Hello,

We build power distribution cabinets for outdoor events and building sites. For their panels we need a watertight pin and sleeve receptacle with its own cover: the fixed, female half, for 100 A at 120/208 V, three phases with neutral and earth. We expect to take 10,000 a year.

It must accept IEC 60309-2 plugs of the 125 A size. These have four 10 mm pins and one 12 mm earth pin on a 42.5 mm circle, all 71 mm long, and a central 6 mm pilot pin, 31.5 mm long. The shroud is 81.5 mm across, with its key at 6 o'clock and earth at 9 o'clock. The plug locks with its own bayonet ring and is up to 130 mm across. Earth must make first and break last, neutral must make before the phases, and the pilot must make last. Plugging and unplugging should take 400 N at most. The plug and its hanging cable pull down with 150 N, 150 mm in front of the mouth.

Our panels have a 95 mm round cut-out and four M6 screws on a 100 mm square. With the cover shut, the receptacle must stay inside a 150 mm square centred on the cut-out, and reach no more than 130 mm in front of the panel and 50 mm behind it. It may weigh 1.5 kg. Conductors of 25 to 70 mm² are connected with hand tools before it is bolted on.

We need IP67 with either a plug or the cover locked. With the cover open, the standard test finger must not touch a live part. The cover must not get lost, must close by itself whichever way the panel faces, and must lock with one gloved hand, at 5 N m or less. People lean on open covers, so allow 100 N at the edge.

The maker is a plastics moulder with a small metal shop. Its moulds cannot have slides that draw inward, and assembly is by hand, with a bench press.

Regards

The designer's answer:

**Where the panel cuts the socket**

The plug fixes most of the length. Its shroud needs a ring-shaped space more than 71 mm deep, and the conductors need clamps behind the contacts. My stack comes to 140 mm from the mouth to the rearmost tower. If I sink it through the panel until only the ramps and cover hinge stand in front, about 90 mm hangs behind, where 50 is allowed. So the barrel stands on the panel, with its mouth 98.9 mm in front. The shut cover adds 14.3 mm, which makes 113 in front and 41 behind.

Barrel and flange could be one moulding, which would save a seam. But they want different nylons. The barrel takes thread-forming screws and a pressed hinge pin, so it is unfilled PA6 V0. The flange must stay flat on its gasket, so it is PA6-GF30 V0. Apart, the flange is a plain straight-pull moulding, and only the barrel's tool needs four side splits. Six screws from behind join them.

The cable's moment at that joint is 150 N × (150 + 89) mm = 36 N m. Pivoting about the bottom of the spigot, the top screw sees about 160 N, which 6.7 mm of full thread in a nylon boss can hold: over about 74 mm² it is 2 MPa in shear, and moist nylon takes more than 20. The barrel's wall is 3.3 to 3.9 mm. As a plain tube of 90 over 82.3 mm at the foot, it sees under 2 MPa.

**Who touches first**

The pins' lengths are fixed, so the order has to come from the sleeves. The plug stops on the insert's face, 4 mm behind the mouth, which puts its power pins 75 mm deep and its pilot 35.5. I set the sleeve tips at 17 mm for earth, 38 for neutral, 41 for the phases and 25 for the pilot. Counted back from home, earth touches at 58 mm, neutral at 37, the phases at 34 and the pilot at 10.5.

The deep tips also keep fingers off. A wide recess narrows to an 11.5 mm hole before each live power sleeve. I reckon the test finger ends 6.5 mm short of the phases and 3.5 mm short of the neutral.

Each sleeve is nickel-plated brass, slit into four fingers. Fingers that rely on their own spring lose grip as warm brass relaxes, so a stainless strip band closes them on the pin. The power sleeves' smallest section lies under the phase band: 14 mm outside, 10.1 inside, less four 1 mm slits, or 66 mm². At 100 A that is 1.5 A/mm².

For the conductors I consider crimped lugs. Neighbouring poles are only 42.5 × sin 36° = 25 mm apart, and a lug for 70 mm² with its bolt would fill that. Instead the sleeve's own 22 mm rear end has an 11.5 mm wire bore and two M10 set screws, turned with a 5 mm key. That leaves 3 mm between neighbouring terminals, so each sits in its own well with about 2.7 mm of plastic between. The wells' hoods keep the screws captive.

Two carriers of PA6-GF30 V0 trap the sleeves by their thick rear ends. The rear one takes the push, the front one the pull, and three unevenly spaced screws hold the whole insert in the barrel. At 400 N the screw that stands alone carries about 180 N.

**Three seams to keep dry**

Between barrel and flange, a face gasket would lose squeeze at the top whenever the cable tilts the barrel. A bought 102 × 3 O-ring, squeezed radially in a 2.3 mm gap (23%), only slides.

Between flange and panel lies an EPDM gasket. Feet on the flange stop on the panel, so the installer's torque does not set the squeeze. A bead round the edge is compressed from 4.1 to 2.9 mm. The mounting screws pass inside that bead, so each gets a grommet in the same moulding.

The mouth is sealed by the plug's own gasket or by the cover.

**A cover for one gloved hand**

A tethered screw cap cannot be lost, but it does not close by itself. So the cover is hinged, with a torsion spring round the pin. Its hardest case is a panel that faces down, where the cover's weight pulls it open with about 70 N mm. Eleven turns of 1.2 mm wire would give 75 when shut and lose 9 to hinge friction, 4 too few. Ten turns of 1.3 mm wire make no longer a coil and give about 110. With the lid fully open they are bent to about 1,130 MPa, and such wire breaks at about 1,800. Yet 110 N mm is only 1.9 N at the lid's centre, which squeezes no seal. The clamping has to come from a ring on the lid, and the barrel already has ramps for the plug's ring. My ring uses the same two.

The ring turns 120° between stops on the lid's arm. The ramps' lead is 8.5 mm a turn, a slope of about 1.5°, so friction holds it without a latch. It squeezes a 4 mm sponge ring by 1.3 mm. Over at most 2,350 mm² at an assumed 0.07 MPa, that is 165 N. With friction of 0.25 at radii of 52 and 43 mm, turning takes about 4 N m. Solid rubber at the same squeeze would be several times stiffer, too much for one hand.

The ring's two lugs point inward, and the moulds cannot release them. Separate lugs would add joints in the load path. I mould them as posts that hang from the ring's face and mill the ramps' track through them. It is an extra operation, but the ring stays one piece. It is unfilled PA6 V0, because its lip must stretch 0.8 mm a side over the lid's bead, about 2%.

The lid opens to 110°, where a heel on its arm meets a rib between the hinge cheeks. At the mouth the ring's rim is then about 80 mm above the axis, and the largest plug needs 65. Leaning with 100 N at 119.5 mm from the pin, against a heel at about 10 mm, puts 1.2 kN on the rib. Over 24 × 3.4 mm that is about 15 MPa. The pin's seats in the cheeks see 18, and the lid's thinner eyes about 24.

**Making and joining**

At 10,000 a year the four housing mouldings, the lid and the ring justify steel tools. That asks for draft throughout and for pockets in the thick rim round the mouth. The gasket is compression moulded. Sleeves are turned from bar, bands stamped and curled, and the sponge seal and label die-cut. Screws, O-ring and coiled hinge pin are bought.

The O-ring goes on the barrel, then the flange and its six screws. On the bench the sleeves get their bands and terminal screws, drop into the front carrier and are closed in by the rear one, which presses onto two dowels. Only then does the pilot's screw go in, from the side. The insert enters from behind and is screwed in. The lid gets its seal, then the ring in the press, then the spring. It goes between the cheeks, and the hinge pin is pressed through. Gasket and label come last.

**Against the brief**

- Contact order: met, by the depths above.
- Plug fit: met for the pins, in bores of 10.1 and 12.1 mm and a sprung 5.8 for the pilot, and for the 81.5 mm shroud, in a bore of at least 82.3. The hold of the plug's ring on the ramps is to be tested.
- Plugging force, 400 N: to be tested. I estimate 155 N of finger pressure on a phase pin. Five such sleeves at a friction of 0.3 give about 230 N.
- Strength at 400 N: met. The worst place is the earth sleeve's stop, three rib ends with 3.3 mm² in all. A fifth of the pull, 80 N, gives 24 MPa, against roughly 80 for moist PA6-GF30 V0 and half that when hot.
- Cable load: met, at 160 N on the worst barrel screw and 2 MPa in its thread.
- Panel: met. The insert is 87 mm across at its widest and passes the 95 mm cut-out, and the flange has four 6.4 mm holes on the 100 mm square.
- Room: met. Shut, it is 125 mm wide and reaches 69 mm above the axis, 113 in front of the panel and 41 behind. The open cover reaches about 133 mm above the axis, which the cabinet must leave free.
- Mass: met, at about 1.3 kg.
- Conductors: met for size with ordinary stranded cores, where 70 mm² is at most 11.0 mm across and the bore 11.5. A fine-stranded core can reach 13.1 and would not enter. Whether the buyer uses those is still to be asked; if so, the bore must grow. The grip, and the heating at 100 A with about 8 W lost, are to be tested.
- IP67: to be tested. The panel gasket is the seam I trust least: I estimate that bowing, creep and the cable use up 0.8 of its 1.2 mm squeeze.
- Test finger: to be tested. On paper it ends 3.5 mm short of the neutral.
- Cover stays attached: met.
- Cover closes by itself: met on paper, and the closing is to be tested. Facing down, its weight pulls with about 70 N mm and hinge friction takes about 13 more, against the spring's 110. That leaves 27 to shut it.
- Locking torque, 5 N m: to be tested; I expect about 4.
- Leaning on the cover, 100 N: to be tested. I estimate 65 MPa of bending in the lid's arm, and the notches see more. As people will lean on it often, this stays open: the notch stress under repeated load must be worked out before release, and the arm's strap made thicker or wider if it is too high.

The ring snaps on for good, so a broken one means a new cover.

design.py (build123d, millimetres) builds the pieces and their assembly, and ends with product, the parts list, where each made piece names the folder of its shop programs. Its other words: bodies: what moves as one, the first standing still; joins: how the copies of a body hold; joints: a tree, each at 0 in the pose drawn; after: joints that move first; holds_by: the pair that keeps a setting, or hand, or load; flexible: thin and springy; stops: copies that meet at the end of a range; springs: their two ends; order: each copy with the way it comes from, and how far; show: about six seconds of the product at work; stands: false if it is held, hung or bolted down; mounted: what a wall, door or bench holds; carries: the load of its use; yearly: how many are made in a year; spec: the ratings, loads, sizes and flows of such a product; turn: leaves its place by turning; tools: tool points with their payload. Part 1 of 2:

FILE: design.py
"""Watertight pin and sleeve panel receptacle: 100 A, 120/208 V, 4-pole 5-wire, earth at 9 o'clock."""
from math import asin, atan2, cos, degrees, hypot, radians, sin, tan

from build123d import *


# Levels (_Z) run along the axis, 0 at the mouth and negative toward the panel.
# Angles run anticlockwise from 3 o'clock, seen from the front.
DRAFT, FLOAT = 0.55, 0.3

# Socket face to IEC 60309-2, 125 A, five poles and pilot
BORE_R, BORE_END_R, INSERT_R, POLE_R, EARTH_AT = 41.85, 41.15, 34.75, 21.25, 180
KEYWAY_R, KEYWAY_Y, RIDGE_R = 5, -42.5, 7.5
FACE_Z, ENTRY_R, ENTRY_DEPTH, COUNTERSINK = -4, 10.5, 11, 3
PHASE_FUNNEL_R, PHASE_HOLE_R, EARTH_FUNNEL_R, EARTH_HOLE_R, PILOT_FUNNEL_R, PILOT_HOLE_R = 8, 5.75, 9.5, 7, 6.5, 3.6
POLES = [EARTH_AT + 72 * k for k in range(5)]  # earth, neutral, L3, L2, L1

# Barrel
BARREL_R, COLLAR_R, COLLAR_LENGTH = 45, 49, 11
SEAM_R, FOOT_Z = 54.5, -76
FOOT_R, FOOT_THICK = SEAM_R - 0.3, 4
RAMP_R, RAMP_START, RAMP_ARC, RAMP_THIN, RAMP_LEAD = 53.5, 42.5, 146, 3.6, 8.5
RAMP_TOP_X, RAMP_BOTTOM_X = -18.5, -10.5
POCKET_WIDTH, INNER_ROW_R, OUTER_ROW_R = 2, 45, 50
RIGHT_POCKETS = [(-78 + 24 * k, 21) for k in range(5)]  # start and arc
LEFT_POCKETS = [(114, 12)] + [(129 + 19 * k, 15) for k in range(7)]
TOP_POCKETS = [(start + 11 * k, 8) for start in (45, 80) for k in range(3)]
KEYWAY_POCKET = (-99, 18.5)
STEP_R, STEP_ARC, STEP_DEPTH = 43.5, 67, 0.2
LABEL_ARC, LABEL_WIDTH, LABEL_THICK, LABEL_CORNER, LABEL_Z = 34, 23, 0.2, 2, -28
OVAL_LENGTH, OVAL_WIDTH, OVAL_Z = 52, 9, -67
SEAT_Z, O_RING_BORE, O_RING_CORD, GLAND_DEPTH, GLAND_WIDTH = -89, 102, 3, 2.3, 3.8  # a radial seal on the foot's spigot
SPIGOT_R, GLAND_Z = O_RING_BORE / 2, FOOT_Z - FOOT_THICK
GLAND_R, FOOT_RIM_Z = SPIGOT_R + GLAND_DEPTH, FOOT_Z - FOOT_THICK / 2
BARREL_SCREW_R, CARRIER_SCREW_R, CARRIER_SCREWS_AT = 47.5, 40, (0, 144, 216)  # uneven, to key the insert
KEY_AT, KEY_WIDTH, KEY_HEIGHT, DOWEL_D, DOWELS_AT = 60, 2.5, 5, 3, (72, 288)
BOSS_D, SCREW_PILOT, SCREW_DEPTH, SCREW_CLEAR = 7, 2.8, 11, 3.9

# Flange and gasket
FLANGE_SIDE, FLANGE_CORNER, FLANGE_DEPTH, FLANGE_WALL = 120, 9, 20, 2.6
MOUNT_PITCH, MOUNT_HOLE = 100, 6.4  # for M6 screws, round a panel cut-out of 95
FLANGE_FLOOR, FLANGE_OPENING_R, FLANGE_RIBS, MOUNT_BOSS_R = 3.5, 44, 24, 5.6
GASKET_RIM, GASKET_RIM_HEIGHT, GASKET_THICK = 2.5, 1.7, 3.5
GASKET_STRETCH, GASKET_SQUEEZE, GASKET_BEAD = 0.8, 0.6, 0.6
GROMMET_R, GROMMET_BORE, GROMMET_WEB = 4.2, 5, 3  # the bore closes into the root of an M6 thread
BACK_Z, CUP_R = FOOT_Z - FLANGE_DEPTH, SPIGOT_R + 0.2
PANEL_Z = BACK_Z + GASKET_SQUEEZE - GASKET_THICK

# Carriers and contacts
PLATE_R, PLATE_THICK, CARRIER_WALL, RIB_THICK, GUIDES_AT, SLEEVE_PLAY = 43.6, 3, 2.2, 1.4, (0, 126, 234), 0.6
WELL_R, HOOD_ROOM, HOOD_REACH, KEY_SLOT = 11.15, 17.5, 21, 6.6  # the slot passes a 5 mm hexagon key
JOINT_Z = SEAT_Z - PLATE_THICK
SHOULDER_Z = JOINT_Z - PLATE_THICK
EARTH_TIP_Z = -17
PHASE_TIP_Z = -41  # 6.5 beyond the reach of the IEC 61032 test finger
NEUTRAL_TIP_Z = -38  # to IEC 60309-2, the neutral makes before the phases and breaks after them
PILOT_TIP_Z, TIP_GAP = -25, 0.5  # earth makes first, and the plug's short pilot pin last
EARTH_BORE, PHASE_BORE, PIN_FLOOR_Z = 12.1, 10.1, -88  # IEC 60309-2 pins of 12 and 10, 71 long
EARTH_D, PHASE_D, SLIT_WIDTH, SLIT_DEPTH, LEAD_IN, EDGE = 17, 15, 1, 45, 0.6, 0.4
TERMINAL_D, TERMINAL_END_D, TERMINAL_LENGTH, TERMINAL_CHAMFER = 22, 21.4, 30, 1
FLAT_DEPTH, FLAT_LENGTH, FLAT_PLAY = 2, 5, 0.2  # a flat keys each terminal, with its screws toward their opening
WIRE_BORE, WIRE_DEPTH, WIRE_OFFSET, WIRE_LEAD_IN = 11.5, 27, 1, 0.75  # 4 to 2/0 AWG, or 25 to 70 mm2, to IEC 60309-1
TERMINAL_THREAD, TERMINAL_SCREW_LENGTH, TERMINAL_SCREWS = 10, 12, (8.5, 21)  # tightened to 10 N m
# Spring bands: seat diameter, strip thickness, width, and the degrees by which each is curled tighter than it sits
EARTH_BAND, PHASE_BAND, PILOT_BAND = (16, 0.8, 10, 18), (14, 0.6, 12, 25), (7.6, 0.3, 7, 20)
BAND_ARC, BAND_TAIL, BAND_LIP, BAND_SETBACK, NOSE_LENGTH = 300, 1, 0.2, 3, 2
PILOT_D, PILOT_LENGTH, PILOT_NOSE_D, PILOT_NOSE = 12, 112, 8, PILOT_TIP_Z - JOINT_Z
PILOT_BORE, PILOT_DEPTH, PILOT_SLIT, PILOT_LEAD_IN = 5.8, 32, 30, 0.3  # its fingers spring over the IEC 60309-2 pin of 6, 31.5 long
PILOT_WIRE_BORE, PILOT_WIRE_DEPTH, PILOT_WIRE_OFFSET = 2.8, 10, 0.5  # 1 to 2.5 mm2
PILOT_THREAD, PILOT_SCREW_LENGTH, PILOT_SCREW, PILOT_HOOD_REACH = 4, 6, 4.5, 10
TERMINAL_Z, PILOT_END_Z = SHOULDER_Z - TERMINAL_LENGTH, PILOT_TIP_Z - PILOT_LENGTH
# The last size is how far the thread runs past the wire's axis: the pilot screw can shut its bore
POWER_TERMINAL = WIRE_BORE, WIRE_DEPTH, WIRE_OFFSET, TERMINAL_THREAD, TERMINAL_SCREWS, 0
PILOT_TERMINAL = PILOT_WIRE_BORE, PILOT_WIRE_DEPTH, PILOT_WIRE_OFFSET, PILOT_THREAD, [PILOT_SCREW], PILOT_WIRE_BORE / 2
PITCH, TAP_RUN_OUT = {4: 0.7, 10: 1.5}, 1.6  # run-out in pitches

# Hinge, and the lid and ring as they lie when locked
LID_OPEN, LID_STOP = 94, 110
HINGE_Y, HINGE_Z, CHEEK_R, CHEEK_INSIDE, CHEEK_OUTSIDE = 57, -27, 7.5, 12.5, 17
PIN_D, PIN_LENGTH, PIN_GRIP, EYE_HOLE, EYE_BACK = 8, 35, 0.1, 8.3, 11
EYE_SLOT = 0.6  # lets the lid lie flat on the mouth before the ring squeezes its seal
HEEL_LENGTH, HEEL_HALF, STOP_THICK = 11.2, 3.5, 3.8
ARM_HALF, ARM_Y, ARM_TOP_Y, ARM_ROOT, CHANNEL_HALF = 17, 49.6, 56, 2, 8.2
SPRING_WIRE, SPRING_R, SPRING_PITCH, SPRING_TURNS, SPRING_PRELOAD = 1.3, 5.5, 1.4, 10, 90
LID_LEG, BARREL_LEG, LEG_SLOPE = 8, 11, 25
SEAL_R, SEAL_BORE_R, SEAL_THICK, SEAL_SQUEEZE = 50, 39, 4, 1.3  # sponge, so that one hand can lock the ring
LID_R, LID_PLATE, LID_WALL, GROOVE_DEPTH, NOTCH_ARC, PAD_ARC, ARM_ARC = 55, 5, 3, 2.2, 28, 70, 34
CROWN_R, CROWN_RISE, CROWN_LEAD_IN = 41, 3, 0.5
BEAD, RING_LIP, RING_PLAY, RING_FLOAT, RING_RELIEF = 1, 1.6, 0.2, 0.5, 0.7
NECK_R = CROWN_R - BEAD
RING_R, RING_HEIGHT, RING_TAPER, RING_WALL, RING_BAND, RING_FACE, RING_RISE = 62.5, 25, 2.5, 3.8, 5, 3, 0.6
RIBS, RIB_WIDTH, RIB_HEIGHT, RIB_AT = 12, 10.5, 1.8, -1.5
SKIRT_R, LUG_R, LUG_WIDTH, LUG_THICK, LUG_CHAMFER = 57.3, 51, 20, 7.5, 2.5
TRACK_R, BEVEL_R, BEVEL_NECK_R = 56.3, 10, 4
LID_Z = SEAL_THICK - SEAL_SQUEEZE
RING_SEAT_Z = LID_Z + LID_PLATE
RING_TOP_Z = RING_SEAT_Z + RING_FACE
RING_RIM_Z = RING_TOP_Z - RING_HEIGHT
TRACK_Z = RING_SEAT_Z - 0.6  # the track stops short of the land that bears on the lid
BEAD_Z = RING_SEAT_Z + RING_LIP + RING_FLOAT
LUG_ARC = 2 * degrees(asin(LUG_WIDTH / 2 / LUG_R))
LUG_AT = degrees(atan2(ARM_Y, ARM_HALF) - asin(LUG_WIDTH / 2 / hypot(ARM_Y, ARM_HALF)))
RING_TURN = 2 * LUG_AT  # unlocked, one lug rests against the lid's arm; locked, the other does
LUG_Z = -RAMP_THIN - RAMP_LEAD * (RAMP_START + LUG_AT) / 360  # the middle of its working face
BEVEL = Vector(TRACK_R - BEVEL_R, 0, LUG_Z + 0.2).rotate(Axis.Z, -LUG_ARC / 2)  # the centre of its conical lead-in
COIL_ROOM = SPRING_R + SPRING_WIRE
SPRING_WRAP = 360 * SPRING_TURNS + LID_OPEN + LEG_SLOPE - 90
SPRING_LENGTH = SPRING_PITCH * SPRING_WRAP / 360

UP, DOWN = (Align.CENTER, Align.CENTER, Align.MIN), (Align.CENTER, Align.CENTER, Align.MAX)
POLE_PLACES = [Rot(Z=angle) * Pos(POLE_R, 0) for angle in POLES]
BARREL_SCREWS = [Rot(Z=30 + 60 * k) * Pos(BARREL_SCREW_R, 0) for k in range(6)]
CARRIER_SCREWS = [Rot(Z=angle) * Pos(CARRIER_SCREW_R, 0) for angle in CARRIER_SCREWS_AT]
DOWELS = [Rot(Z=angle) * Pos(CARRIER_SCREW_R, 0, JOINT_Z) for angle in DOWELS_AT]
KEY = Rot(Z=KEY_AT) * Pos(INSERT_R + 2, 0, SEAT_Z)


def lean(length, angle=DRAFT):
    return abs(length) * tan(radians(angle))


def level(z):
    return Plane.XY.offset(z)


def profile(*points):
    """A half section of (radius, level) corners."""
    return Face(Wire.make_polygon([(r, 0, z) for r, z in points]))


def turned(*points, start=0, arc=360):
    with BuildPart() as body:
        revolve(profile(*points), Axis.Z, arc)
    return body.part.rotate(Axis.Z, start)


def ramp_back(angle):
    return -RAMP_THIN - RAMP_LEAD * ((RAMP_START - angle) % 180) / 360


def helical(*points, start, arc, z):
    """A section swept along the bayonet's lead."""
    with BuildPart() as body:
        with BuildLine():
            Helix(RAMP_LEAD, RAMP_LEAD * arc / 360, RAMP_R)
        sweep(profile(*points), is_frenet=True)
    return body.part.rotate(Axis.Z, start).translate((0, 0, z))


def pocket(radius, start, arc, depth, width=POCKET_WIDTH):
    inner, outer = radius - width / 2, radius + width / 2
    with BuildPart() as room:
        with BuildSketch():
            with BuildLine():
                arcs = [CenterArc((0, 0), r, start, arc) for r in (outer, inner)]
                for end in (0, 1):
                    Line(arcs[0] @ end, arcs[1] @ end)
            make_face()
        extrude(amount=depth, dir=(0, 0, -1), taper=1)
    return room.part


def ramps():
    """Two bayonet ramps, cored from the front; the left one is cut short at the top for the lid's arm."""
    start = RAMP_START - RAMP_ARC
    with BuildPart() as ramp:
        add(turned((COLLAR_R - 1, 0), (RAMP_R - EDGE, 0), (RAMP_R, -EDGE), (RAMP_R, -8), (COLLAR_R - 1, -8), start=start, arc=RAMP_ARC))
        add(helical((LUG_R - 4, -0.2), (LUG_R + 4, 0.2), (LUG_R + 4, -6), (LUG_R - 4, -6),
                    start=start - 1, arc=RAMP_ARC + 2, z=ramp_back(start - 1)), mode=Mode.SUBTRACT)
        with Locations(Rot(Z=RAMP_START) * Pos(LUG_R, 0, 1.2 - RAMP_THIN) * Rot(X=20)):  # lead-in
            Box(8, 12, 3, align=DOWN, mode=Mode.SUBTRACT)
    with BuildPart() as both:
        with PolarLocations(0, 2):
            add(ramp.part)
        with Locations((0, RAMP_R)):
            Box(-2 * RAMP_TOP_X, 24, 24, mode=Mode.SUBTRACT)
        with Locations((RAMP_BOTTOM_X, -RAMP_R)):
            Box(5, 24, 24, align=(Align.MAX, Align.CENTER, Align.CENTER), mode=Mode.SUBTRACT)
    return both.part


def bracket():
    """Two hinge cheeks, and between them the rib that stops the lid's heel and seats the spring's leg."""
    front, base = HINGE_Z + CHEEK_R, 40
    apex = HINGE_Y + CHEEK_R / tan(radians(22.5))
    with BuildPart() as cheeks:
        with BuildSketch(Plane.YZ) as side:
            Polygon((base, front - apex + base), (apex, front), (base, front + lean(apex - base)), align=None)
            fillet(side.vertices().sort_by(Axis.X)[-1], CHEEK_R)
        extrude(amount=CHEEK_OUTSIDE + 1, both=True)
        with BuildSketch(Plane.ZX.offset(base)), Locations((HINGE_Z, 0)):
            Rectangle(70, 2 * CHEEK_OUTSIDE)
        extrude(amount=apex - base, taper=DRAFT, mode=Mode.INTERSECT)
        with BuildSketch(Plane.ZX.offset(base)), Locations((HINGE_Z, 0)):
            Rectangle(70, 2 * CHEEK_INSIDE)
        extrude(amount=apex - base, taper=-DRAFT, mode=Mode.SUBTRACT)
        with BuildSketch(Plane.ZX.offset(base)), Locations((HINGE_Z + HEEL_HALF - 0.05, 0)):
            Rectangle(STOP_THICK, CHEEK_INSIDE + CHEEK_OUTSIDE, align=(Align.MIN, Align.CENTER))
        extrude(amount=ARM_Y - 0.4 - base, taper=DRAFT)
        with BuildSketch(Plane.YZ):  # a gusset braces the middle of the rib, behind the collar
            Polygon((base, front - 1), (COLLAR_R, front - 1), (base, front + 14), align=None)
        extrude(amount=STOP_THICK / 2, both=True)
        with BuildSketch(Plane.ZX.offset(HINGE_Y - BARREL_LEG - 0.5)), Locations((HINGE_Z + SPRING_R + SPRING_WIRE / 2, SPRING_LENGTH / 2)):
            Rectangle(STOP_THICK, SPRING_WIRE + 2 * FLOAT, align=(Align.MAX, Align.CENTER))
        extrude(amount=STOP_THICK, taper=-DRAFT, mode=Mode.SUBTRACT)
        with Locations((0, HINGE_Y, HINGE_Z)):
            Cylinder(PIN_D / 2, 2 * CHEEK_OUTSIDE, rotation=(0, 90, 0), mode=Mode.SUBTRACT)
    return cheeks.part


def make_barrel():
    guide_r = INSERT_R + lean(FOOT_Z) + FLOAT
    with BuildPart() as hollow:  # between the spigot and the ring that guides the insert, round the screw bosses
        add(turned((guide_r + 2.6, GLAND_Z), (SPIGOT_R - 2.6, GLAND_Z), (SPIGOT_R - 2.4, SEAT_Z), (guide_r + 2.4, SEAT_Z)))
        with Locations((0, 0, SEAT_Z)), Locations(*BARREL_SCREWS, *CARRIER_SCREWS):
            Cone(BOSS_D / 2, BOSS_D / 2 + 0.1, GLAND_Z - SEAT_Z, align=UP, mode=Mode.SUBTRACT)
        with BuildSketch(KEY):
            Rectangle(6, KEY_WIDTH + 2 * FLOAT)
        extrude(amount=KEY_HEIGHT + 1, taper=1)
    with BuildPart() as field:  # shallow oval near the foot
        with BuildSketch(Plane.YZ), Locations((0, OVAL_Z)):
            SlotOverall(OVAL_LENGTH, OVAL_WIDTH)
        extrude(amount=-FOOT_R)
        Cylinder(BARREL_R - 0.2, -FOOT_Z, align=DOWN, mode=Mode.SUBTRACT)
    with BuildPart() as barrel:
        add(turned((0, 0), (COLLAR_R, 0), (COLLAR_R, -COLLAR_LENGTH), (BARREL_R, -COLLAR_LENGTH - 0.5), (BARREL_R, FOOT_Z + 0.3),
                   (FOOT_R, FOOT_Z), (FOOT_R, FOOT_RIM_Z), (GLAND_R - FLOAT, GLAND_Z), (SPIGOT_R, GLAND_Z), (SPIGOT_R - 0.1, SEAT_Z), (0, SEAT_Z)))
        fillet(barrel.edges().filter_by(GeomType.CIRCLE).filter_by_position(Axis.Z, FOOT_Z + 0.2, FOOT_Z + 0.4), 1.5)
        add([ramps(), bracket()])
        add([field.part, hollow.part], mode=Mode.SUBTRACT)
        add(turned((STEP_R, 0), (COLLAR_R + 1, 0), (COLLAR_R + 1, -STEP_DEPTH), (STEP_R, -STEP_DEPTH), start=RAMP_START, arc=STEP_ARC), mode=Mode.SUBTRACT)
        add([pocket(OUTER_ROW_R, start, arc, -ramp_back(start + arc) - 1.8)
             for start, arc in [KEYWAY_POCKET, *RIGHT_POCKETS, *LEFT_POCKETS[:6]]], mode=Mode.SUBTRACT)
        with Locations((0, KEYWAY_Y)):  # the keyway's ridge runs on under the barrel
            Cylinder(RIDGE_R, 1 - FOOT_Z, align=DOWN)
        add([pocket(INNER_ROW_R, start, arc, COLLAR_LENGTH - 2.5) for start, arc in RIGHT_POCKETS + TOP_POCKETS + LEFT_POCKETS], mode=Mode.SUBTRACT)
        add(turned((0, 0), (BORE_R, 0), (BORE_END_R, FOOT_Z), (guide_r, FOOT_Z),
                   (guide_r + lean(SEAT_Z - FOOT_Z), SEAT_Z), (0, SEAT_Z)), mode=Mode.SUBTRACT)
        with Locations((0, KEYWAY_Y)):
            Cone(KEYWAY_R - lean(FOOT_Z), KEYWAY_R, -FOOT_Z, align=DOWN, mode=Mode.SUBTRACT)
        with Locations((0, 0, SEAT_Z)), Locations(*BARREL_SCREWS, *CARRIER_SCREWS):
            Cone(SCREW_PILOT / 2, SCREW_PILOT / 2 - lean(SCREW_DEPTH), SCREW_DEPTH, align=UP, mode=Mode.SUBTRACT)
    return barrel.part


def flange_recess():
    """The foot lies flush in it; a cone leads the O-ring into its bore, and the spigot stands on the floor."""
    step = GLAND_Z - GLAND_WIDTH
    return turned((0, FOOT_Z), (SEAM_R + 0.3, FOOT_Z), (SEAM_R, FOOT_RIM_Z), (GLAND_R, GLAND_Z), (GLAND_R - 0.05, step),
                  (CUP_R, step), (CUP_R - 0.05, SEAT_Z), (0, SEAT_Z))


def feet(grip=0):
    """Two arcs round each mounting screw pass through the gasket, stop on the panel and set the squeeze"""
    with BuildSketch() as arcs, GridLocations(MOUNT_PITCH, MOUNT_PITCH, 2, 2):
        Circle(MOUNT_BOSS_R - grip)
        Circle(GROMMET_R + grip, mode=Mode.SUBTRACT)
        Rectangle(3 * MOUNT_BOSS_R, GROMMET_WEB, mode=Mode.SUBTRACT)
    return arcs.sketch


def make_flange():
    under, step, floor = FOOT_Z - FLANGE_WALL, GLAND_Z - GLAND_WIDTH, SEAT_Z - FLANGE_FLOOR
    with BuildPart() as hollow:  # cored and ribbed from behind
        with BuildSketch(level(BACK_Z)):
            RectangleRounded(FLANGE_SIDE - 2 * FLANGE_WALL, FLANGE_SIDE - 2 * FLANGE_WALL, FLANGE_CORNER - FLANGE_WALL)
        extrude(amount=FLANGE_DEPTH - FLANGE_WALL, taper=1)
        add(turned((0, FOOT_Z), (FLANGE_SIDE / 2 + 4, FOOT_Z), (GLAND_R + FLANGE_WALL, under - 2.5), (GLAND_R + FLANGE_WALL - 0.1, step - 1),
                   (CUP_R + FLANGE_WALL, step - 3), (CUP_R + FLANGE_WALL - 0.2, floor), (0, floor)), mode=Mode.SUBTRACT)
        with BuildSketch(level(floor)), PolarLocations(CUP_R + 16, FLANGE_RIBS):
            Rectangle(32, RIB_THICK)
        extrude(amount=FOOT_Z - floor, taper=-DRAFT, mode=Mode.SUBTRACT)
    with BuildPart() as flange:
        with BuildSketch(level(BACK_Z)):
            RectangleRounded(FLANGE_SIDE, FLANGE_SIDE, FLANGE_CORNER)
        extrude(amount=FLANGE_DEPTH, taper=1.5)
        fillet(flange.edges().group_by(Axis.Z)[-1], 1.5)
        add(hollow.part, mode=Mode.SUBTRACT)
        add(flange_recess(), mode=Mode.SUBTRACT)
        with Locations((0, 0, SEAT_Z)):
            Hole(FLANGE_OPENING_R, FLANGE_FLOOR)
            with Locations(BARREL_SCREWS):
                Hole(SCREW_CLEAR / 2, FLANGE_FLOOR)
        with GridLocations(MOUNT_PITCH, MOUNT_PITCH, 2, 2):
            add(turned((0, BACK_Z), (MOUNT_BOSS_R, BACK_Z), (MOUNT_BOSS_R + lean(FLANGE_DEPTH), under + 1), (0, under + 1)))
            add(turned((0, BACK_Z), (MOUNT_HOLE / 2 + lean(FLANGE_DEPTH), BACK_Z), (MOUNT_HOLE / 2, FOOT_Z - 0.3),
                       (MOUNT_HOLE / 2 + 0.3, FOOT_Z), (0, FOOT_Z)), mode=Mode.SUBTRACT)
        with BuildSketch(level(BACK_Z)):
            add(feet())
        extrude(amount=PANEL_Z - BACK_Z)
    return flange.part


def make_gasket():
    back, crest = -GASKET_THICK, -GASKET_THICK - GASKET_BEAD
    with BuildPart() as bead:  # flattened on the panel, under the flange's wall
        for inset, slope, mode in (0, 45, Mode.ADD), (FLANGE_WALL, -45, Mode.SUBTRACT):
            with BuildSketch(-level(back)):
                RectangleRounded(FLANGE_SIDE - 2 * inset, FLANGE_SIDE - 2 * inset, FLANGE_CORNER - inset)
            extrude(amount=GASKET_BEAD, taper=slope, mode=mode)
    with BuildPart() as gasket:
        with BuildSketch(level(back)):
            RectangleRounded(FLANGE_SIDE + 2 * GASKET_RIM, FLANGE_SIDE + 2 * GASKET_RIM, FLANGE_CORNER + GASKET_RIM)
        extrude(amount=GASKET_THICK + GASKET_RIM_HEIGHT)
        fillet(gasket.edges().group_by(Axis.Z)[-1], 0.8)
        with BuildSketch():  # the rim is stretched over the flange
            RectangleRounded(FLANGE_SIDE - GASKET_STRETCH, FLANGE_SIDE - GASKET_STRETCH, FLANGE_CORNER - GASKET_STRETCH / 2)
        extrude(amount=GASKET_RIM_HEIGHT, mode=Mode.SUBTRACT)
        Hole(CUP_R)
        extrude(feet(grip=0.1), amount=back, mode=Mode.SUBTRACT)
        add(bead.part)
        with GridLocations(MOUNT_PITCH, MOUNT_PITCH, 2, 2):  # each boss squeezes a grommet onto its screw and the panel
            add(turned((GROMMET_BORE / 2 + 0.2, back), (GROMMET_R - 0.1, back), (GROMMET_R - 0.4, crest), (GROMMET_R - 0.8, crest)))
            Hole(GROMMET_BORE / 2)
    return gasket.part


def entry(mouth, tip_z):
    """A pin's way from the face to its sleeve."""
    (r, z), end = mouth[-1], tip_z + TIP_GAP
    return turned((0, FACE_Z), *mouth, (r - lean(end - z), end), (0, end))


def entries():
    floor = FACE_Z - ENTRY_DEPTH
    with BuildPart() as ways:
        for places, tip_z in (POLE_PLACES[1:2], NEUTRAL_TIP_Z), (POLE_PLACES[2:], PHASE_TIP_Z):
            with Locations(places):
                add(entry([(ENTRY_R, FACE_Z), (ENTRY_R - 0.2, floor), (PHASE_FUNNEL_R, floor), (PHASE_HOLE_R, floor - 1.5)], tip_z))
        with Locations(POLE_PLACES[0]):
            add(entry([(EARTH_FUNNEL_R, FACE_Z), (EARTH_HOLE_R, FACE_Z - COUNTERSINK)], EARTH_TIP_Z))
        add(entry([(PILOT_FUNNEL_R, FACE_Z), (PILOT_HOLE_R, FACE_Z - COUNTERSINK)], PILOT_TIP_Z))
    return ways.part


def chamber(band, tip_z):
    """The room in which a sleeve floats with its spring band"""
    seat_d, thick, *_ = band
    r, top = seat_d / 2 + thick + SLEEVE_PLAY, tip_z + TIP_GAP
    return turned((0, top), (r, top), (r + lean(SHOULDER_Z - top), SHOULDER_Z), (0, SHOULDER_Z))


def make_front_carrier():
    under, cup_end, cup_r = FACE_Z - PLATE_THICK, FACE_Z - ENTRY_DEPTH - CARRIER_WALL, ENTRY_R + CARRIER_WALL
    root_r, hub_r = INSERT_R + lean(SEAT_Z - FACE_Z), PILOT_D / 2 + 0.5
    guides = [place * Rot(Z=angle) for place in POLE_PLACES for angle in GUIDES_AT]
    with BuildPart() as carrier:
        add(turned((0, FACE_Z), (INSERT_R, FACE_Z), (root_r, SEAT_Z), (PLATE_R, SEAT_Z), (PLATE_R, JOINT_Z),
                   (root_r - CARRIER_WALL, JOINT_Z), (INSERT_R - CARRIER_WALL, under), (0, under)))
        fillet(carrier.edges().filter_by(GeomType.CIRCLE).sort_by(Axis.Z)[-1], 2)
        add(turned((0, under), (hub_r + lean(JOINT_Z - under), under), (hub_r, JOINT_Z), (0, JOINT_Z)))
        with BuildSketch(level(JOINT_Z)), PolarLocations((INSERT_R + hub_r) / 2 - 1, 5):  # barriers between the poles
            Rectangle(INSERT_R - hub_r, RIB_THICK)
        extrude(amount=under - JOINT_Z, taper=-DRAFT)
        with BuildSketch(level(JOINT_Z)), Locations(guides), Locations((9.5, 0)):  # three ribs centre each sleeve
            Rectangle(5.6, RIB_THICK)
        extrude(amount=under - JOINT_Z, taper=-DRAFT)
        with Locations(guides), Locations((WELL_R - 1.5, 0, JOINT_Z)):  # their ends stop its shoulder
            Box(2.6, RIB_THICK, JOINT_Z - SHOULDER_Z, align=DOWN)
        with Locations(POLE_PLACES[1:]):
            add(turned((0, under), (cup_r + 0.2, under), (cup_r, cup_end), (0, cup_end)))
        for places, hole_r, band, tip_z in [(POLE_PLACES[:1], EARTH_HOLE_R, EARTH_BAND, EARTH_TIP_Z),
                                            (POLE_PLACES[1:2], PHASE_HOLE_R, PHASE_BAND, NEUTRAL_TIP_Z),
                                            (POLE_PLACES[2:], PHASE_HOLE_R, PHASE_BAND, PHASE_TIP_Z)]:
            r, end = hole_r + CARRIER_WALL, tip_z + TIP_GAP
            with Locations(places):  # a throat before each sleeve keeps fingers off it and confines the arc
                add(turned((0, under), (r, under), (r - lean(end - under), end), (0, end)))
                add(chamber(band, tip_z), mode=Mode.SUBTRACT)
        add(entries(), mode=Mode.SUBTRACT)
        add(chamber(PILOT_BAND, PILOT_TIP_Z), mode=Mode.SUBTRACT)
        with Locations((0, 0, SEAT_Z)), Locations(CARRIER_SCREWS):
            Hole(SCREW_CLEAR / 2, PLATE_THICK)
        with BuildSketch(KEY):  # it finds the barrel's notch, with earth at 9 o'clock
            Rectangle(5, KEY_WIDTH)
        extrude(amount=KEY_HEIGHT, taper=1)
        with Locations(DOWELS):  # pressed into the rear carrier
            Cylinder((DOWEL_D + PIN_GRIP) / 2, PLATE_THICK + 1, align=DOWN)
        chamfer(carrier.edges().group_by(Axis.Z)[0], 0.6)
    return carrier.part


def keyhole(radius, width, reach, end_z):
    """A round tower with a hood for its screws, standing back from the carriers' joint."""
    with BuildPart() as tower:
        with BuildSketch(Plane((0, 0, JOINT_Z), (1, 0, 0), (0, 0, -1))):
            Circle(radius)
            Rectangle(reach, width, align=(Align.MIN, Align.CENTER))
        extrude(amount=JOINT_Z - end_z, taper=DRAFT)
    return tower.part


def key_pad(terminal_d, floor_z):
    """A pad on a well's floor, beside the terminal's flat"""
    with BuildPart() as pad:
        with BuildSketch(level(floor_z)), Locations((0, terminal_d / 2 - FLAT_DEPTH + FLAT_PLAY)):
            Rectangle(terminal_d, 2 * FLAT_DEPTH, align=(Align.CENTER, Align.MIN))
        extrude(amount=FLAT_LENGTH - FLOAT, taper=DRAFT)
    return pad.part


def terminal_rooms():
    """Wells that fit the terminals' taper and take the key's torque; a slotted hood keeps the screws in and fingers out"""
    end, pilot_end = TERMINAL_Z - FLOAT, PILOT_END_Z - FLOAT
    with BuildPart() as well:
        add([keyhole(WELL_R, TERMINAL_THREAD + 1, HOOD_ROOM, end), keyhole(KEY_SLOT, KEY_SLOT, HOOD_REACH, end)])
        add(turned((0, JOINT_Z), (WELL_R + LEAD_IN, JOINT_Z), (WELL_R - LEAD_IN, SHOULDER_Z), (0, SHOULDER_Z)))
        add(key_pad(TERMINAL_D, end), mode=Mode.SUBTRACT)
    with BuildPart() as rooms:
        with Locations(POLE_PLACES):
            add(well.part)
        with BuildSketch(Plane((0, 0, JOINT_Z), (1, 0, 0), (0, 0, -1))):
            Circle(11)
            with Locations(POLE_PLACES):
                Circle(WELL_R + 1.6, mode=Mode.SUBTRACT)
        extrude(amount=JOINT_Z - end, taper=DRAFT)
        add(keyhole(PILOT_D / 2 + 0.6, PILOT_THREAD + 1.2, PILOT_HOOD_REACH, pilot_end))
        add(key_pad(PILOT_D, pilot_end), mode=Mode.SUBTRACT)
    return rooms.part


def make_rear_carrier():
    end, pilot_end = TERMINAL_Z - PLATE_THICK, PILOT_END_Z - PLATE_THICK
    with BuildPart() as carrier:
        with Locations((0, 0, JOINT_Z)):
            Cylinder(PLATE_R, PLATE_THICK, align=DOWN)
            Cylinder(14, JOINT_Z - end, align=DOWN)
        with Locations(POLE_PLACES):
            add(keyhole(WELL_R + CARRIER_WALL, TERMINAL_THREAD + 1 + 2 * CARRIER_WALL, HOOD_REACH, end))
        add(keyhole(PILOT_D / 2 + 2.4, PILOT_THREAD + 4.8, PILOT_HOOD_REACH, pilot_end))
        add(terminal_rooms(), mode=Mode.SUBTRACT)
        with Locations((0, 0, end)), PolarLocations(POLE_R - WIRE_OFFSET, 5, EARTH_AT):
            Cone(WIRE_BORE / 2 + 1.8, WIRE_BORE / 2 + 0.5, PLATE_THICK, align=UP, mode=Mode.SUBTRACT)
        with Locations((-PILOT_WIRE_OFFSET, 0, pilot_end)):
            Cone(PILOT_WIRE_BORE / 2 + 1, PILOT_WIRE_BORE / 2, PLATE_THICK, align=UP, mode=Mode.SUBTRACT)
        with Locations((0, 0, JOINT_Z)), Locations(CARRIER_SCREWS):
            Hole(SCREW_CLEAR / 2, PLATE_THICK)
        with BuildSketch(*DOWELS):  # the round dowels bed into the flats
            RegularPolygon(DOWEL_D / 2, 6, major_radius=False)
        extrude(amount=-PLATE_THICK, mode=Mode.SUBTRACT)
    return carrier.part


def power_sleeve(diameter, bore, tip_z, band):
    """The sizes of a power sleeve. Its outline runs from the nose, which starts the free band, to the terminal's end at 0."""
    (seat_d, _, width, _), length, r, terminal_r = band, tip_z - TERMINAL_Z, diameter / 2, TERMINAL_D / 2
    lip_r, end_r, under_band = seat_d / 2 + BAND_LIP, TERMINAL_END_D / 2, length - BAND_SETBACK - width / 2
    outline = [(lip_r - 1, length), (lip_r, length - NOSE_LENGTH), (lip_r, under_band), (r, under_band - 1), (r, TERMINAL_LENGTH),
               (terminal_r, TERMINAL_LENGTH), (end_r, TERMINAL_CHAMFER), (end_r - TERMINAL_CHAMFER, 0)]
    return outline, (bore, tip_z - PIN_FLOOR_Z, LEAD_IN), SLIT_DEPTH, band, POWER_TERMINAL


PHASE_SLEEVE = power_sleeve(PHASE_D, PHASE_BORE, PHASE_TIP_Z, PHASE_BAND)
NEUTRAL_SLEEVE = power_sleeve(PHASE_D, PHASE_BORE, NEUTRAL_TIP_Z, PHASE_BAND)
EARTH_SLEEVE = power_sleeve(EARTH_D, EARTH_BORE, EARTH_TIP_Z, EARTH_BAND)
PILOT_OUTLINE = [(PILOT_NOSE_D / 2 - 0.5, PILOT_LENGTH), (PILOT_NOSE_D / 2, PILOT_LENGTH - NOSE_LENGTH), (PILOT_NOSE_D / 2, PILOT_LENGTH - PILOT_NOSE),
                 (PILOT_D / 2, PILOT_LENGTH - PILOT_NOSE), (PILOT_D / 2, 0)]
PILOT_SLEEVE = PILOT_OUTLINE, (PILOT_BORE, PILOT_DEPTH, PILOT_LEAD_IN), PILOT_SLIT, PILOT_BAND, PILOT_TERMINAL


def sleeve(outline, pin_bore, slit, band, terminal):
    """A pin bore slit into four fingers with a seat for their band, and behind it an offset wire bore with tapped cross holes and a flat."""
    (bore, depth, lead_in), (seat_d, _, width, _) = pin_bore, band
    wire_bore, wire_depth, wire_offset, thread, screws, past = terminal
    length, r, wire_r = outline[0][1], bore / 2, wire_bore / 2
    floor, top, bottom = length - depth, length - BAND_SETBACK + FLOAT, length - BAND_SETBACK - width - FLOAT
    with BuildPart() as body:
        add(turned(*outline, (0, 0), (0, floor - 0.5 - lean(r - 0.1, 20)), (r - 0.1, floor - 0.5), (r - 0.1, floor), (r, floor),
                   (r, length - lead_in), (r + lead_in, length)))
        add(turned((seat_d / 2, top), (seat_d, top), (seat_d, bottom), (seat_d / 2, bottom)), mode=Mode.SUBTRACT)
        with Locations((0, 0, length)), PolarLocations(0, 2, 0, 180):
            Box(TERMINAL_D, SLIT_WIDTH, slit, align=DOWN, mode=Mode.SUBTRACT)
        with Locations((-wire_offset, 0)):
            add(turned((0, 0), (wire_r + WIRE_LEAD_IN, 0), (wire_r, WIRE_LEAD_IN), (wire_r, wire_depth), (0, wire_depth + lean(wire_r, 31))), mode=Mode.SUBTRACT)
        with BuildSketch(Plane.YZ.offset(-wire_offset - past)), Locations([(0, z) for z in screws]):
            Circle(thread / 2)
        extrude(amount=TERMINAL_D, mode=Mode.SUBTRACT)
        with Locations((0, max(outline)[0])):
            Box(TERMINAL_D, 2 * FLAT_DEPTH, FLAT_LENGTH, align=UP, mode=Mode.SUBTRACT)
    return body.part


def make_phase_sleeve():
    return sleeve(*PHASE_SLEEVE)


def make_neutral_sleeve():
    return sleeve(*NEUTRAL_SLEEVE)


def make_earth_sleeve():
    return sleeve(*EARTH_SLEEVE)


def make_pilot_sleeve():
    r, run_out = (PILOT_THREAD - PITCH[PILOT_THREAD]) / 2, PILOT_WIRE_BORE / 2 + TAP_RUN_OUT * PITCH[PILOT_THREAD]
    with BuildPart() as pilot:
        add(sleeve(*PILOT_SLEEVE))
        with Locations(Pos(-PILOT_WIRE_OFFSET, 0, PILOT_SCREW) * Rot(Y=-90)):  # the tap drill runs on under the wire
            add(turned((0, 0), (r, 0), (r, run_out), (0, run_out + lean(r, 31))), mode=Mode.SUBTRACT)
    return pilot.part


def spring_band(seat_d, thick, width, _):
    """An open band, curled tighter than its seat, that closes a sleeve's fingers on the pin"""
    r = seat_d / 2
    with BuildPart() as band:
        revolve(profile((r, 0), (r + thick, 0), (r + thick, -width), (r, -width)), Axis.Z, BAND_ARC)
        for end in band.faces().sort_by(SortBy.AREA)[:2]:
            extrude(end, amount=BAND_TAIL)
    return band.part


def make_contact_spring():
    return spring_band(*PHASE_BAND)


def make_earth_spring():
    return spring_band(*EARTH_BAND)


def make_pilot_spring():
    return spring_band(*PILOT_BAND)


def arm_channel():
    """Room for the spring's coil between the eyes, the strap and the heel, and a sloping seat for its leg"""
    with BuildPart() as webs:
        with Locations((0, ARM_TOP_Y - 0.7, HINGE_Z + COIL_ROOM)):
            Box(30, 20, 50, align=(Align.CENTER, Align.MAX, Align.MIN))
        with Locations(Pos(SPRING_WIRE - SPRING_LENGTH / 2, HINGE_Y, HINGE_Z) * Rot(X=-LEG_SLOPE) * Pos(Y=-SPRING_R - SPRING_WIRE / 2)):
            Box(10, 10, 2 * LID_LEG, align=(Align.MAX, Align.MIN, Align.MIN), mode=Mode.SUBTRACT)
        with Locations((0, HINGE_Y - 1, HINGE_Z - COIL_ROOM - EYE_SLOT)):
            Box(30, 20, 10, align=(Align.CENTER, Align.MIN, Align.MAX))
    with BuildPart() as channel:
        with BuildSketch(level(BEAD_Z)), Locations((0, BARREL_R)):
            Trapezoid(2 * CHANNEL_HALF + 1.4, 45, 91, align=(Align.CENTER, Align.MIN))
        extrude(amount=-70)
        add(webs.part, mode=Mode.SUBTRACT)
    return channel.part


def lid_arm():
    """A broad strap, narrowed to two slotted eyes; the heel that joins them stops the lid"""
    root, shoulder = LID_Z + LID_WALL, HINGE_Z + CHEEK_R + 1
    heel = [Vector(HINGE_Y, HINGE_Z) + Vector(corner).rotate(Axis.Z, 180 + LID_STOP)
            for corner in [(7.4, -HEEL_HALF), (HEEL_LENGTH, -HEEL_HALF), (HEEL_LENGTH, EYE_BACK), (-6, EYE_BACK)]]
    with BuildPart() as arm:
        with BuildSketch(Plane.YZ), Locations((ARM_Y, shoulder)):
            Rectangle(ARM_TOP_Y - ARM_Y, root - shoulder, align=Align.MIN)
        extrude(amount=ARM_HALF, taper=DRAFT)
        Cylinder(SKIRT_R - 0.6, 2 * RING_HEIGHT, mode=Mode.INTERSECT)
        with BuildSketch(Plane.YZ) as side:
            Polygon((ARM_Y, RING_RIM_Z), (ARM_Y, heel[0].Y), *heel, (ARM_TOP_Y - 1, RING_RIM_Z), align=None)
            fillet(side.vertices().group_by(Axis.X)[0].sort_by(Axis.Y)[0], 6.5)
            fillet(side.vertices().sort_by(Axis.X)[-2:], 9)
        extrude(amount=CHEEK_INSIDE - FLOAT, taper=DRAFT)
        mirror(about=Plane.YZ)
        add(arm_channel(), mode=Mode.SUBTRACT)
        with BuildSketch(Plane.YZ), Locations((HINGE_Y, HINGE_Z - EYE_SLOT / 2)):
            SlotCenterToCenter(EYE_SLOT, EYE_HOLE, rotation=90)
        extrude(amount=ARM_HALF, both=True, mode=Mode.SUBTRACT)
        with BuildSketch(Plane.YZ), Locations((ARM_Y - ARM_ROOT, LID_Z - ARM_ROOT)):  # a fillet leads the strap into the plate
            Rectangle(2 * ARM_ROOT, 2 * ARM_ROOT, align=Align.MIN)
            Circle(ARM_ROOT + 0.2, mode=Mode.SUBTRACT)
        extrude(amount=ARM_HALF - 0.5, both=True)
    return arm.part


def make_lid():
    inner_r, groove_r = NECK_R - LID_WALL, SEAL_R + FLOAT
    edge_z, thin_z, pad_z, top = LID_Z - GROOVE_DEPTH, LID_Z + LID_WALL + 0.5, RING_SEAT_Z - 0.15, RING_TOP_Z + RING_RISE
    with BuildPart() as lid:
        with BuildSketch(Plane.XZ):
            with BuildLine():  # a bead round the crown holds the ring's lip, and the seal lies in a groove
                TangentArc((0, top + CROWN_RISE), (CROWN_R - CROWN_LEAD_IN, top), tangent=(1, 0))
                Polyline((CROWN_R - CROWN_LEAD_IN, top), (CROWN_R, BEAD_Z + EDGE), (CROWN_R, BEAD_Z), (NECK_R, BEAD_Z), (NECK_R, RING_SEAT_Z),
                         (INNER_ROW_R - 1, RING_SEAT_Z - 0.1), (INNER_ROW_R + 1, thin_z + 0.1), (groove_r, thin_z), (groove_r, LID_Z),
                         (SEAL_BORE_R, LID_Z), (SEAL_BORE_R - FLOAT, edge_z), (inner_r + 0.2, edge_z), (inner_r, top - 2.5))
                TangentArc((0, top + CROWN_RISE - LID_WALL), (inner_r, top - 2.5), tangent=(1, 0))
                Line((0, top + CROWN_RISE), (0, top + CROWN_RISE - LID_WALL))
            make_face()
        revolve(axis=Axis.Z)
        with PolarLocations(0, 2):  # the ring's lugs pass two notches in the rim as it is snapped on
            add(turned((groove_r, edge_z), (LID_R, edge_z + 0.1), (LID_R, thin_z - 0.1), (groove_r, thin_z), start=NOTCH_ARC / 2, arc=180 - NOTCH_ARC))
        for r, arc in (SEAL_R, PAD_ARC), (LID_R, ARM_ARC):  # the plate keeps its full thickness at the arm
            add(turned((CROWN_R, LID_Z + 1), (r, LID_Z + 1), (r, pad_z - lean(r - CROWN_R)), (CROWN_R, pad_z), start=90 - arc / 2, arc=arc))
        add(lid_arm())
    return lid.part


def lug_post():
    """A bayonet lug as moulded: a cored post that hangs from the ring's face, chamfered to find the gap between the ramps"""
    end, face, half = LUG_Z - LUG_THICK, RING_SEAT_Z + RING_RELIEF, LUG_WIDTH / 2
    with BuildPart() as post:
        add(turned((LUG_R - 0.4, face), (LUG_R, LUG_Z), (LUG_R + 1.6, end), (SKIRT_R + 2, end), (SKIRT_R + 1, face), start=-30, arc=60))
        with BuildSketch(Plane.YZ):
            Polygon((LUG_CHAMFER - half, end), (half, end), (half + lean(face - end), face), (-half - lean(face - end), face), (-half, end + LUG_CHAMFER), align=None)
        extrude(amount=RING_R, mode=Mode.INTERSECT)
        add([Pos(Z=end) * Rot(X=180) * pocket(SKIRT_R - 1.5, start, 3.2, face - end, 3) for start in (-6.8, -1.6, 3.6)], mode=Mode.SUBTRACT)
    return post.part


def ring_moulding():
    top_r, band_r, band = RING_R - lean(RING_HEIGHT, RING_TAPER), RING_R - lean(RING_BAND, RING_TAPER), RING_RIM_Z + RING_BAND
    face, lip_r, lip_z = RING_SEAT_Z + RING_RELIEF, NECK_R + RING_PLAY, RING_SEAT_Z + RING_LIP
    with BuildPart() as rib:
        add(turned((band_r - 3, band), (band_r - 0.1, band), (top_r, RING_TOP_Z), (top_r - 3, RING_TOP_Z), start=-10, arc=20))
        with BuildSketch(Plane.YZ), Locations((0, band)):
            Trapezoid(RIB_WIDTH, RING_HEIGHT, 88, align=(Align.CENTER, Align.MIN))
        extrude(amount=RING_R, mode=Mode.INTERSECT)
        fillet([edge for edge in rib.edges() if edge.center().Z > band + 1 and edge.center().X > top_r - 2], 0.9)
    with BuildPart() as ring:
        add(turned((CROWN_R + FLOAT, RING_TOP_Z + RING_RISE), (top_r - RIB_HEIGHT, RING_TOP_Z + 0.1), (band_r - RIB_HEIGHT, band + 0.8),
                   (band_r - 0.5, band), (band_r, band), (RING_R, RING_RIM_Z), (RING_R - RING_WALL, RING_RIM_Z), (SKIRT_R + 0.3, band),
                   (SKIRT_R, face), (INNER_ROW_R + 2, face), (INNER_ROW_R, RING_SEAT_Z), (CROWN_R - 0.2, RING_SEAT_Z),
                   (lip_r, lip_z - 0.5), (lip_r, lip_z), (CROWN_R + FLOAT, lip_z)))
        fillet(ring.edges().filter_by(GeomType.CIRCLE).sort_by(Axis.Z)[-2], 1)
        with PolarLocations(0, RIBS, RIB_AT - LUG_AT):
            add(rib.part)
        with PolarLocations(0, 2):
            add(lug_post())
    return ring.part


def make_locking_ring():
    with BuildPart() as way:  # the lug's face follows the ramp's lead, behind a bevel that draws a gaping lid shut
        add(helical((LUG_R - 2, -0.05), (TRACK_R - 1, 0.15), (TRACK_R, 0.25), (TRACK_R, RING_HEIGHT), (LUG_R - 2, RING_HEIGHT),
                    start=-LUG_ARC, arc=2 * LUG_ARC, z=LUG_Z - RAMP_LEAD * LUG_ARC / 360))
        split(bisect_by=level(TRACK_Z), keep=Keep.BOTTOM)
        with Locations(BEVEL):
            Cone(BEVEL_NECK_R, BEVEL_R, BEVEL_R - BEVEL_NECK_R, align=DOWN)
    with BuildPart() as ring:
        add(ring_moulding())
        with PolarLocations(0, 2):  # the ramps' track is milled through the posts, as no slide draws inward
            add(way.part, mode=Mode.SUBTRACT)
    return ring.part


def make_lid_seal():
    """A self-adhesive ring, with a flat that clears the root of the arm"""
    with BuildPart() as seal:
        Cylinder(SEAL_R, SEAL_THICK, align=UP)
        Hole(SEAL_BORE_R)
        split(bisect_by=Plane.ZX.offset(ARM_Y - ARM_ROOT), keep=Keep.BOTTOM)
    return seal.part


def spring_path():
    with BuildLine() as path:
        coil = Helix(SPRING_PITCH, SPRING_LENGTH, SPRING_R)
        Line(coil @ 0 - Vector(0, LID_LEG), coil @ 0)
        Line(coil @ 1, coil @ 1 + Vector(0, BARREL_LEG).rotate(Axis.Z, SPRING_WRAP))
    return path.wire()


def make_lid_spring():
    path = spring_path()
    with BuildPart() as spring:
        with BuildSketch(Plane(path @ 0, z_dir=path % 0)):
            Circle(SPRING_WIRE / 2)
        sweep(path=path)
    return spring.part


def make_label():
    with BuildPart() as label:
        with BuildSketch(Plane.YZ):
            RectangleRounded(2 * BARREL_R * sin(radians(LABEL_ARC / 2)), LABEL_WIDTH, LABEL_CORNER)
        extrude(amount=FOOT_R)
        Cylinder(BARREL_R + LABEL_THICK, 2 * LABEL_WIDTH, rotation=(0, 0, 180), mode=Mode.INTERSECT)
        Cylinder(BARREL_R, 2 * LABEL_WIDTH, rotation=(0, 0, 180), mode=Mode.SUBTRACT)
    return label.part


def make_hinge_pin():
    with BuildPart() as pin:
        Cylinder((PIN_D + PIN_GRIP) / 2, PIN_LENGTH, align=UP)
        chamfer(pin.edges().filter_by(GeomType.CIRCLE), EDGE)
        Hole(PIN_D / 2 - 1)
    return pin.part


def make_o_ring():
    with BuildPart() as ring:
        Torus((O_RING_BORE + O_RING_CORD) / 2, O_RING_CORD / 2)
    return ring.part


def make_set_screw(d, length):
    with BuildPart() as screw:
        Cylinder(d / 2, length, align=DOWN)
        chamfer(screw.edges().sort_by(Axis.Z)[0], min(0.12 * d, 0.6))
        with BuildSketch():
            RegularPolygon(d / 4, 6, major_radius=False)
        extrude(amount=-0.39 * length, mode=Mode.SUBTRACT)
    return screw.part


def make_tapping_screw(length):
    with BuildPart() as screw:
        add(turned((0, 2.9), (2.25, 2.9), (3.3, 1.7), (3.3, 0), (1.75, 0), (1.75, 2.8 - length), (0.35, -length), (0, -length)))
        with Locations((0, 0, 2.9)), PolarLocations(0, 2, 0, 180):
            Box(3.4, 0.8, 1.6, align=DOWN, mode=Mode.SUBTRACT)
    return screw.part

AXIS = Location((0, 0, FLANGE_SIDE / 2 + GASKET_RIM), (90, 0, 0))
HINGE = AXIS * Pos(0, HINGE_Y, HINGE_Z)
LID = HINGE * Rot(X=-LID_OPEN) * Pos(0, -HINGE_Y, -HINGE_Z)
SPRING = HINGE * Rot(X=-LID_OPEN - LEG_SLOPE) * Plane((-SPRING_LENGTH / 2, 0, 0), (0, -1, 0), (1, 0, 0)).location
BAND = Pos(Z=-BAND_SETBACK) * Rot(Z=-BAND_ARC / 2)  # its gap lies over a slit
SCREW_TOP = WIRE_BORE / 2 - WIRE_OFFSET + TERMINAL_SCREW_LENGTH  # backed out, ready for the wire
PILOT_SCREW_TOP = PILOT_WIRE_BORE / 2 - PILOT_WIRE_OFFSET + PILOT_SCREW_LENGTH

if __name__ == "__main__":
    phase_sleeve, contact_spring = make_phase_sleeve(), make_contact_spring()
    terminal_screw = make_set_screw(TERMINAL_THREAD, TERMINAL_SCREW_LENGTH)
    barrel_screw, carrier_screw = make_tapping_screw(13), make_tapping_screw(16)
    assembly = Compound(children=[
        AXIS * make_barrel(),  # Barrel-1
        AXIS * make_flange(),  # Flange-1
        AXIS * Pos(Z=BACK_Z + GASKET_SQUEEZE) * make_gasket(),  # Gasket-1
        AXIS * Pos(Z=GLAND_Z - GLAND_WIDTH + O_RING_CORD / 2) * make_o_ring(),  # O-ring-1
        *[AXIS * place * Pos(Z=SEAT_Z - FLANGE_FLOOR) * Rot(X=180) * barrel_screw for place in BARREL_SCREWS],  # Barrel screw
        AXIS * make_front_carrier(),  # Front carrier-1
        AXIS * make_rear_carrier(),  # Rear carrier-1
        *[AXIS * place * Pos(Z=JOINT_Z - PLATE_THICK) * Rot(X=180) * carrier_screw for place in CARRIER_SCREWS],  # Carrier screw
        AXIS * POLE_PLACES[0] * Pos(Z=TERMINAL_Z) * make_earth_sleeve(),  # Earth sleeve-1
        AXIS * POLE_PLACES[1] * Pos(Z=TERMINAL_Z) * make_neutral_sleeve(),  # Neutral sleeve-1
        *[AXIS * place * Pos(Z=TERMINAL_Z) * phase_sleeve for place in POLE_PLACES[2:]],  # Phase sleeve
        AXIS * POLE_PLACES[0] * Pos(Z=EARTH_TIP_Z) * BAND * make_earth_spring(),  # Earth spring-1
        *[AXIS * place * Pos(Z=tip_z) * BAND * contact_spring for place, tip_z in zip(POLE_PLACES[1:], [NEUTRAL_TIP_Z] + 3 * [PHASE_TIP_Z])],  # Contact spring
        *[AXIS * place * Pos(SCREW_TOP, 0, TERMINAL_Z + z) * Rot(Y=90) * terminal_screw for place in POLE_PLACES for z in TERMINAL_SCREWS],  # Terminal screw
        AXIS * Pos(Z=PILOT_END_Z) * make_pilot_sleeve(),  # Pilot sleeve-1
        AXIS * Pos(Z=PILOT_TIP_Z) * BAND * make_pilot_spring(),  # Pilot spring-1
        AXIS * Pos(PILOT_SCREW_TOP, 0, PILOT_END_Z + PILOT_SCREW) * Rot(Y=90) * make_set_screw(PILOT_THREAD, PILOT_SCREW_LENGTH),  # Pilot screw-1
        LID * make_lid(),  # Lid-1
        LID * Rot(Z=LUG_AT) * make_locking_ring(),  # Locking ring-1
        LID * Pos(Z=-SEAL_SQUEEZE) * make_lid_seal(),  # Lid seal-1
        SPRING * make_lid_spring(),  # Lid spring-1
        HINGE * Pos(X=-PIN_LENGTH / 2) * Rot(Y=90) * make_hinge_pin(),  # Hinge pin-1
        AXIS * Pos(Z=LABEL_Z) * Rot(Z=180) * make_label(),  # Label-1
    ])


def copies(name, count):
    return [f"{name}-{k + 1}" for k in range(count)]


def outward(angle):
    return [cos(radians(angle)), 0, sin(radians(angle))]


FRONT, BEHIND, LID_AXIS = [0, -1, 0], [0, 1, 0], Plane(LID).z_dir
LEG_TIPS = sorted((list((SPRING * Pos(spring_path() @ end)).position) for end in (0, 1)), key=lambda tip: tip[2])
SLEEVES = ["Earth sleeve-1", "Neutral sleeve-1", *copies("Phase sleeve", 3), "Pilot sleeve-1"]
BANDS = ["Earth spring-1", *copies("Contact spring", 4), "Pilot spring-1"]
GREY, BLACK = "#dcdddf plastic", "#262628 plastic"

product = {
    "name": "Pin and sleeve panel receptacle, 100 A, 4-pole 5-wire, IP67",
    "yearly": 10000,
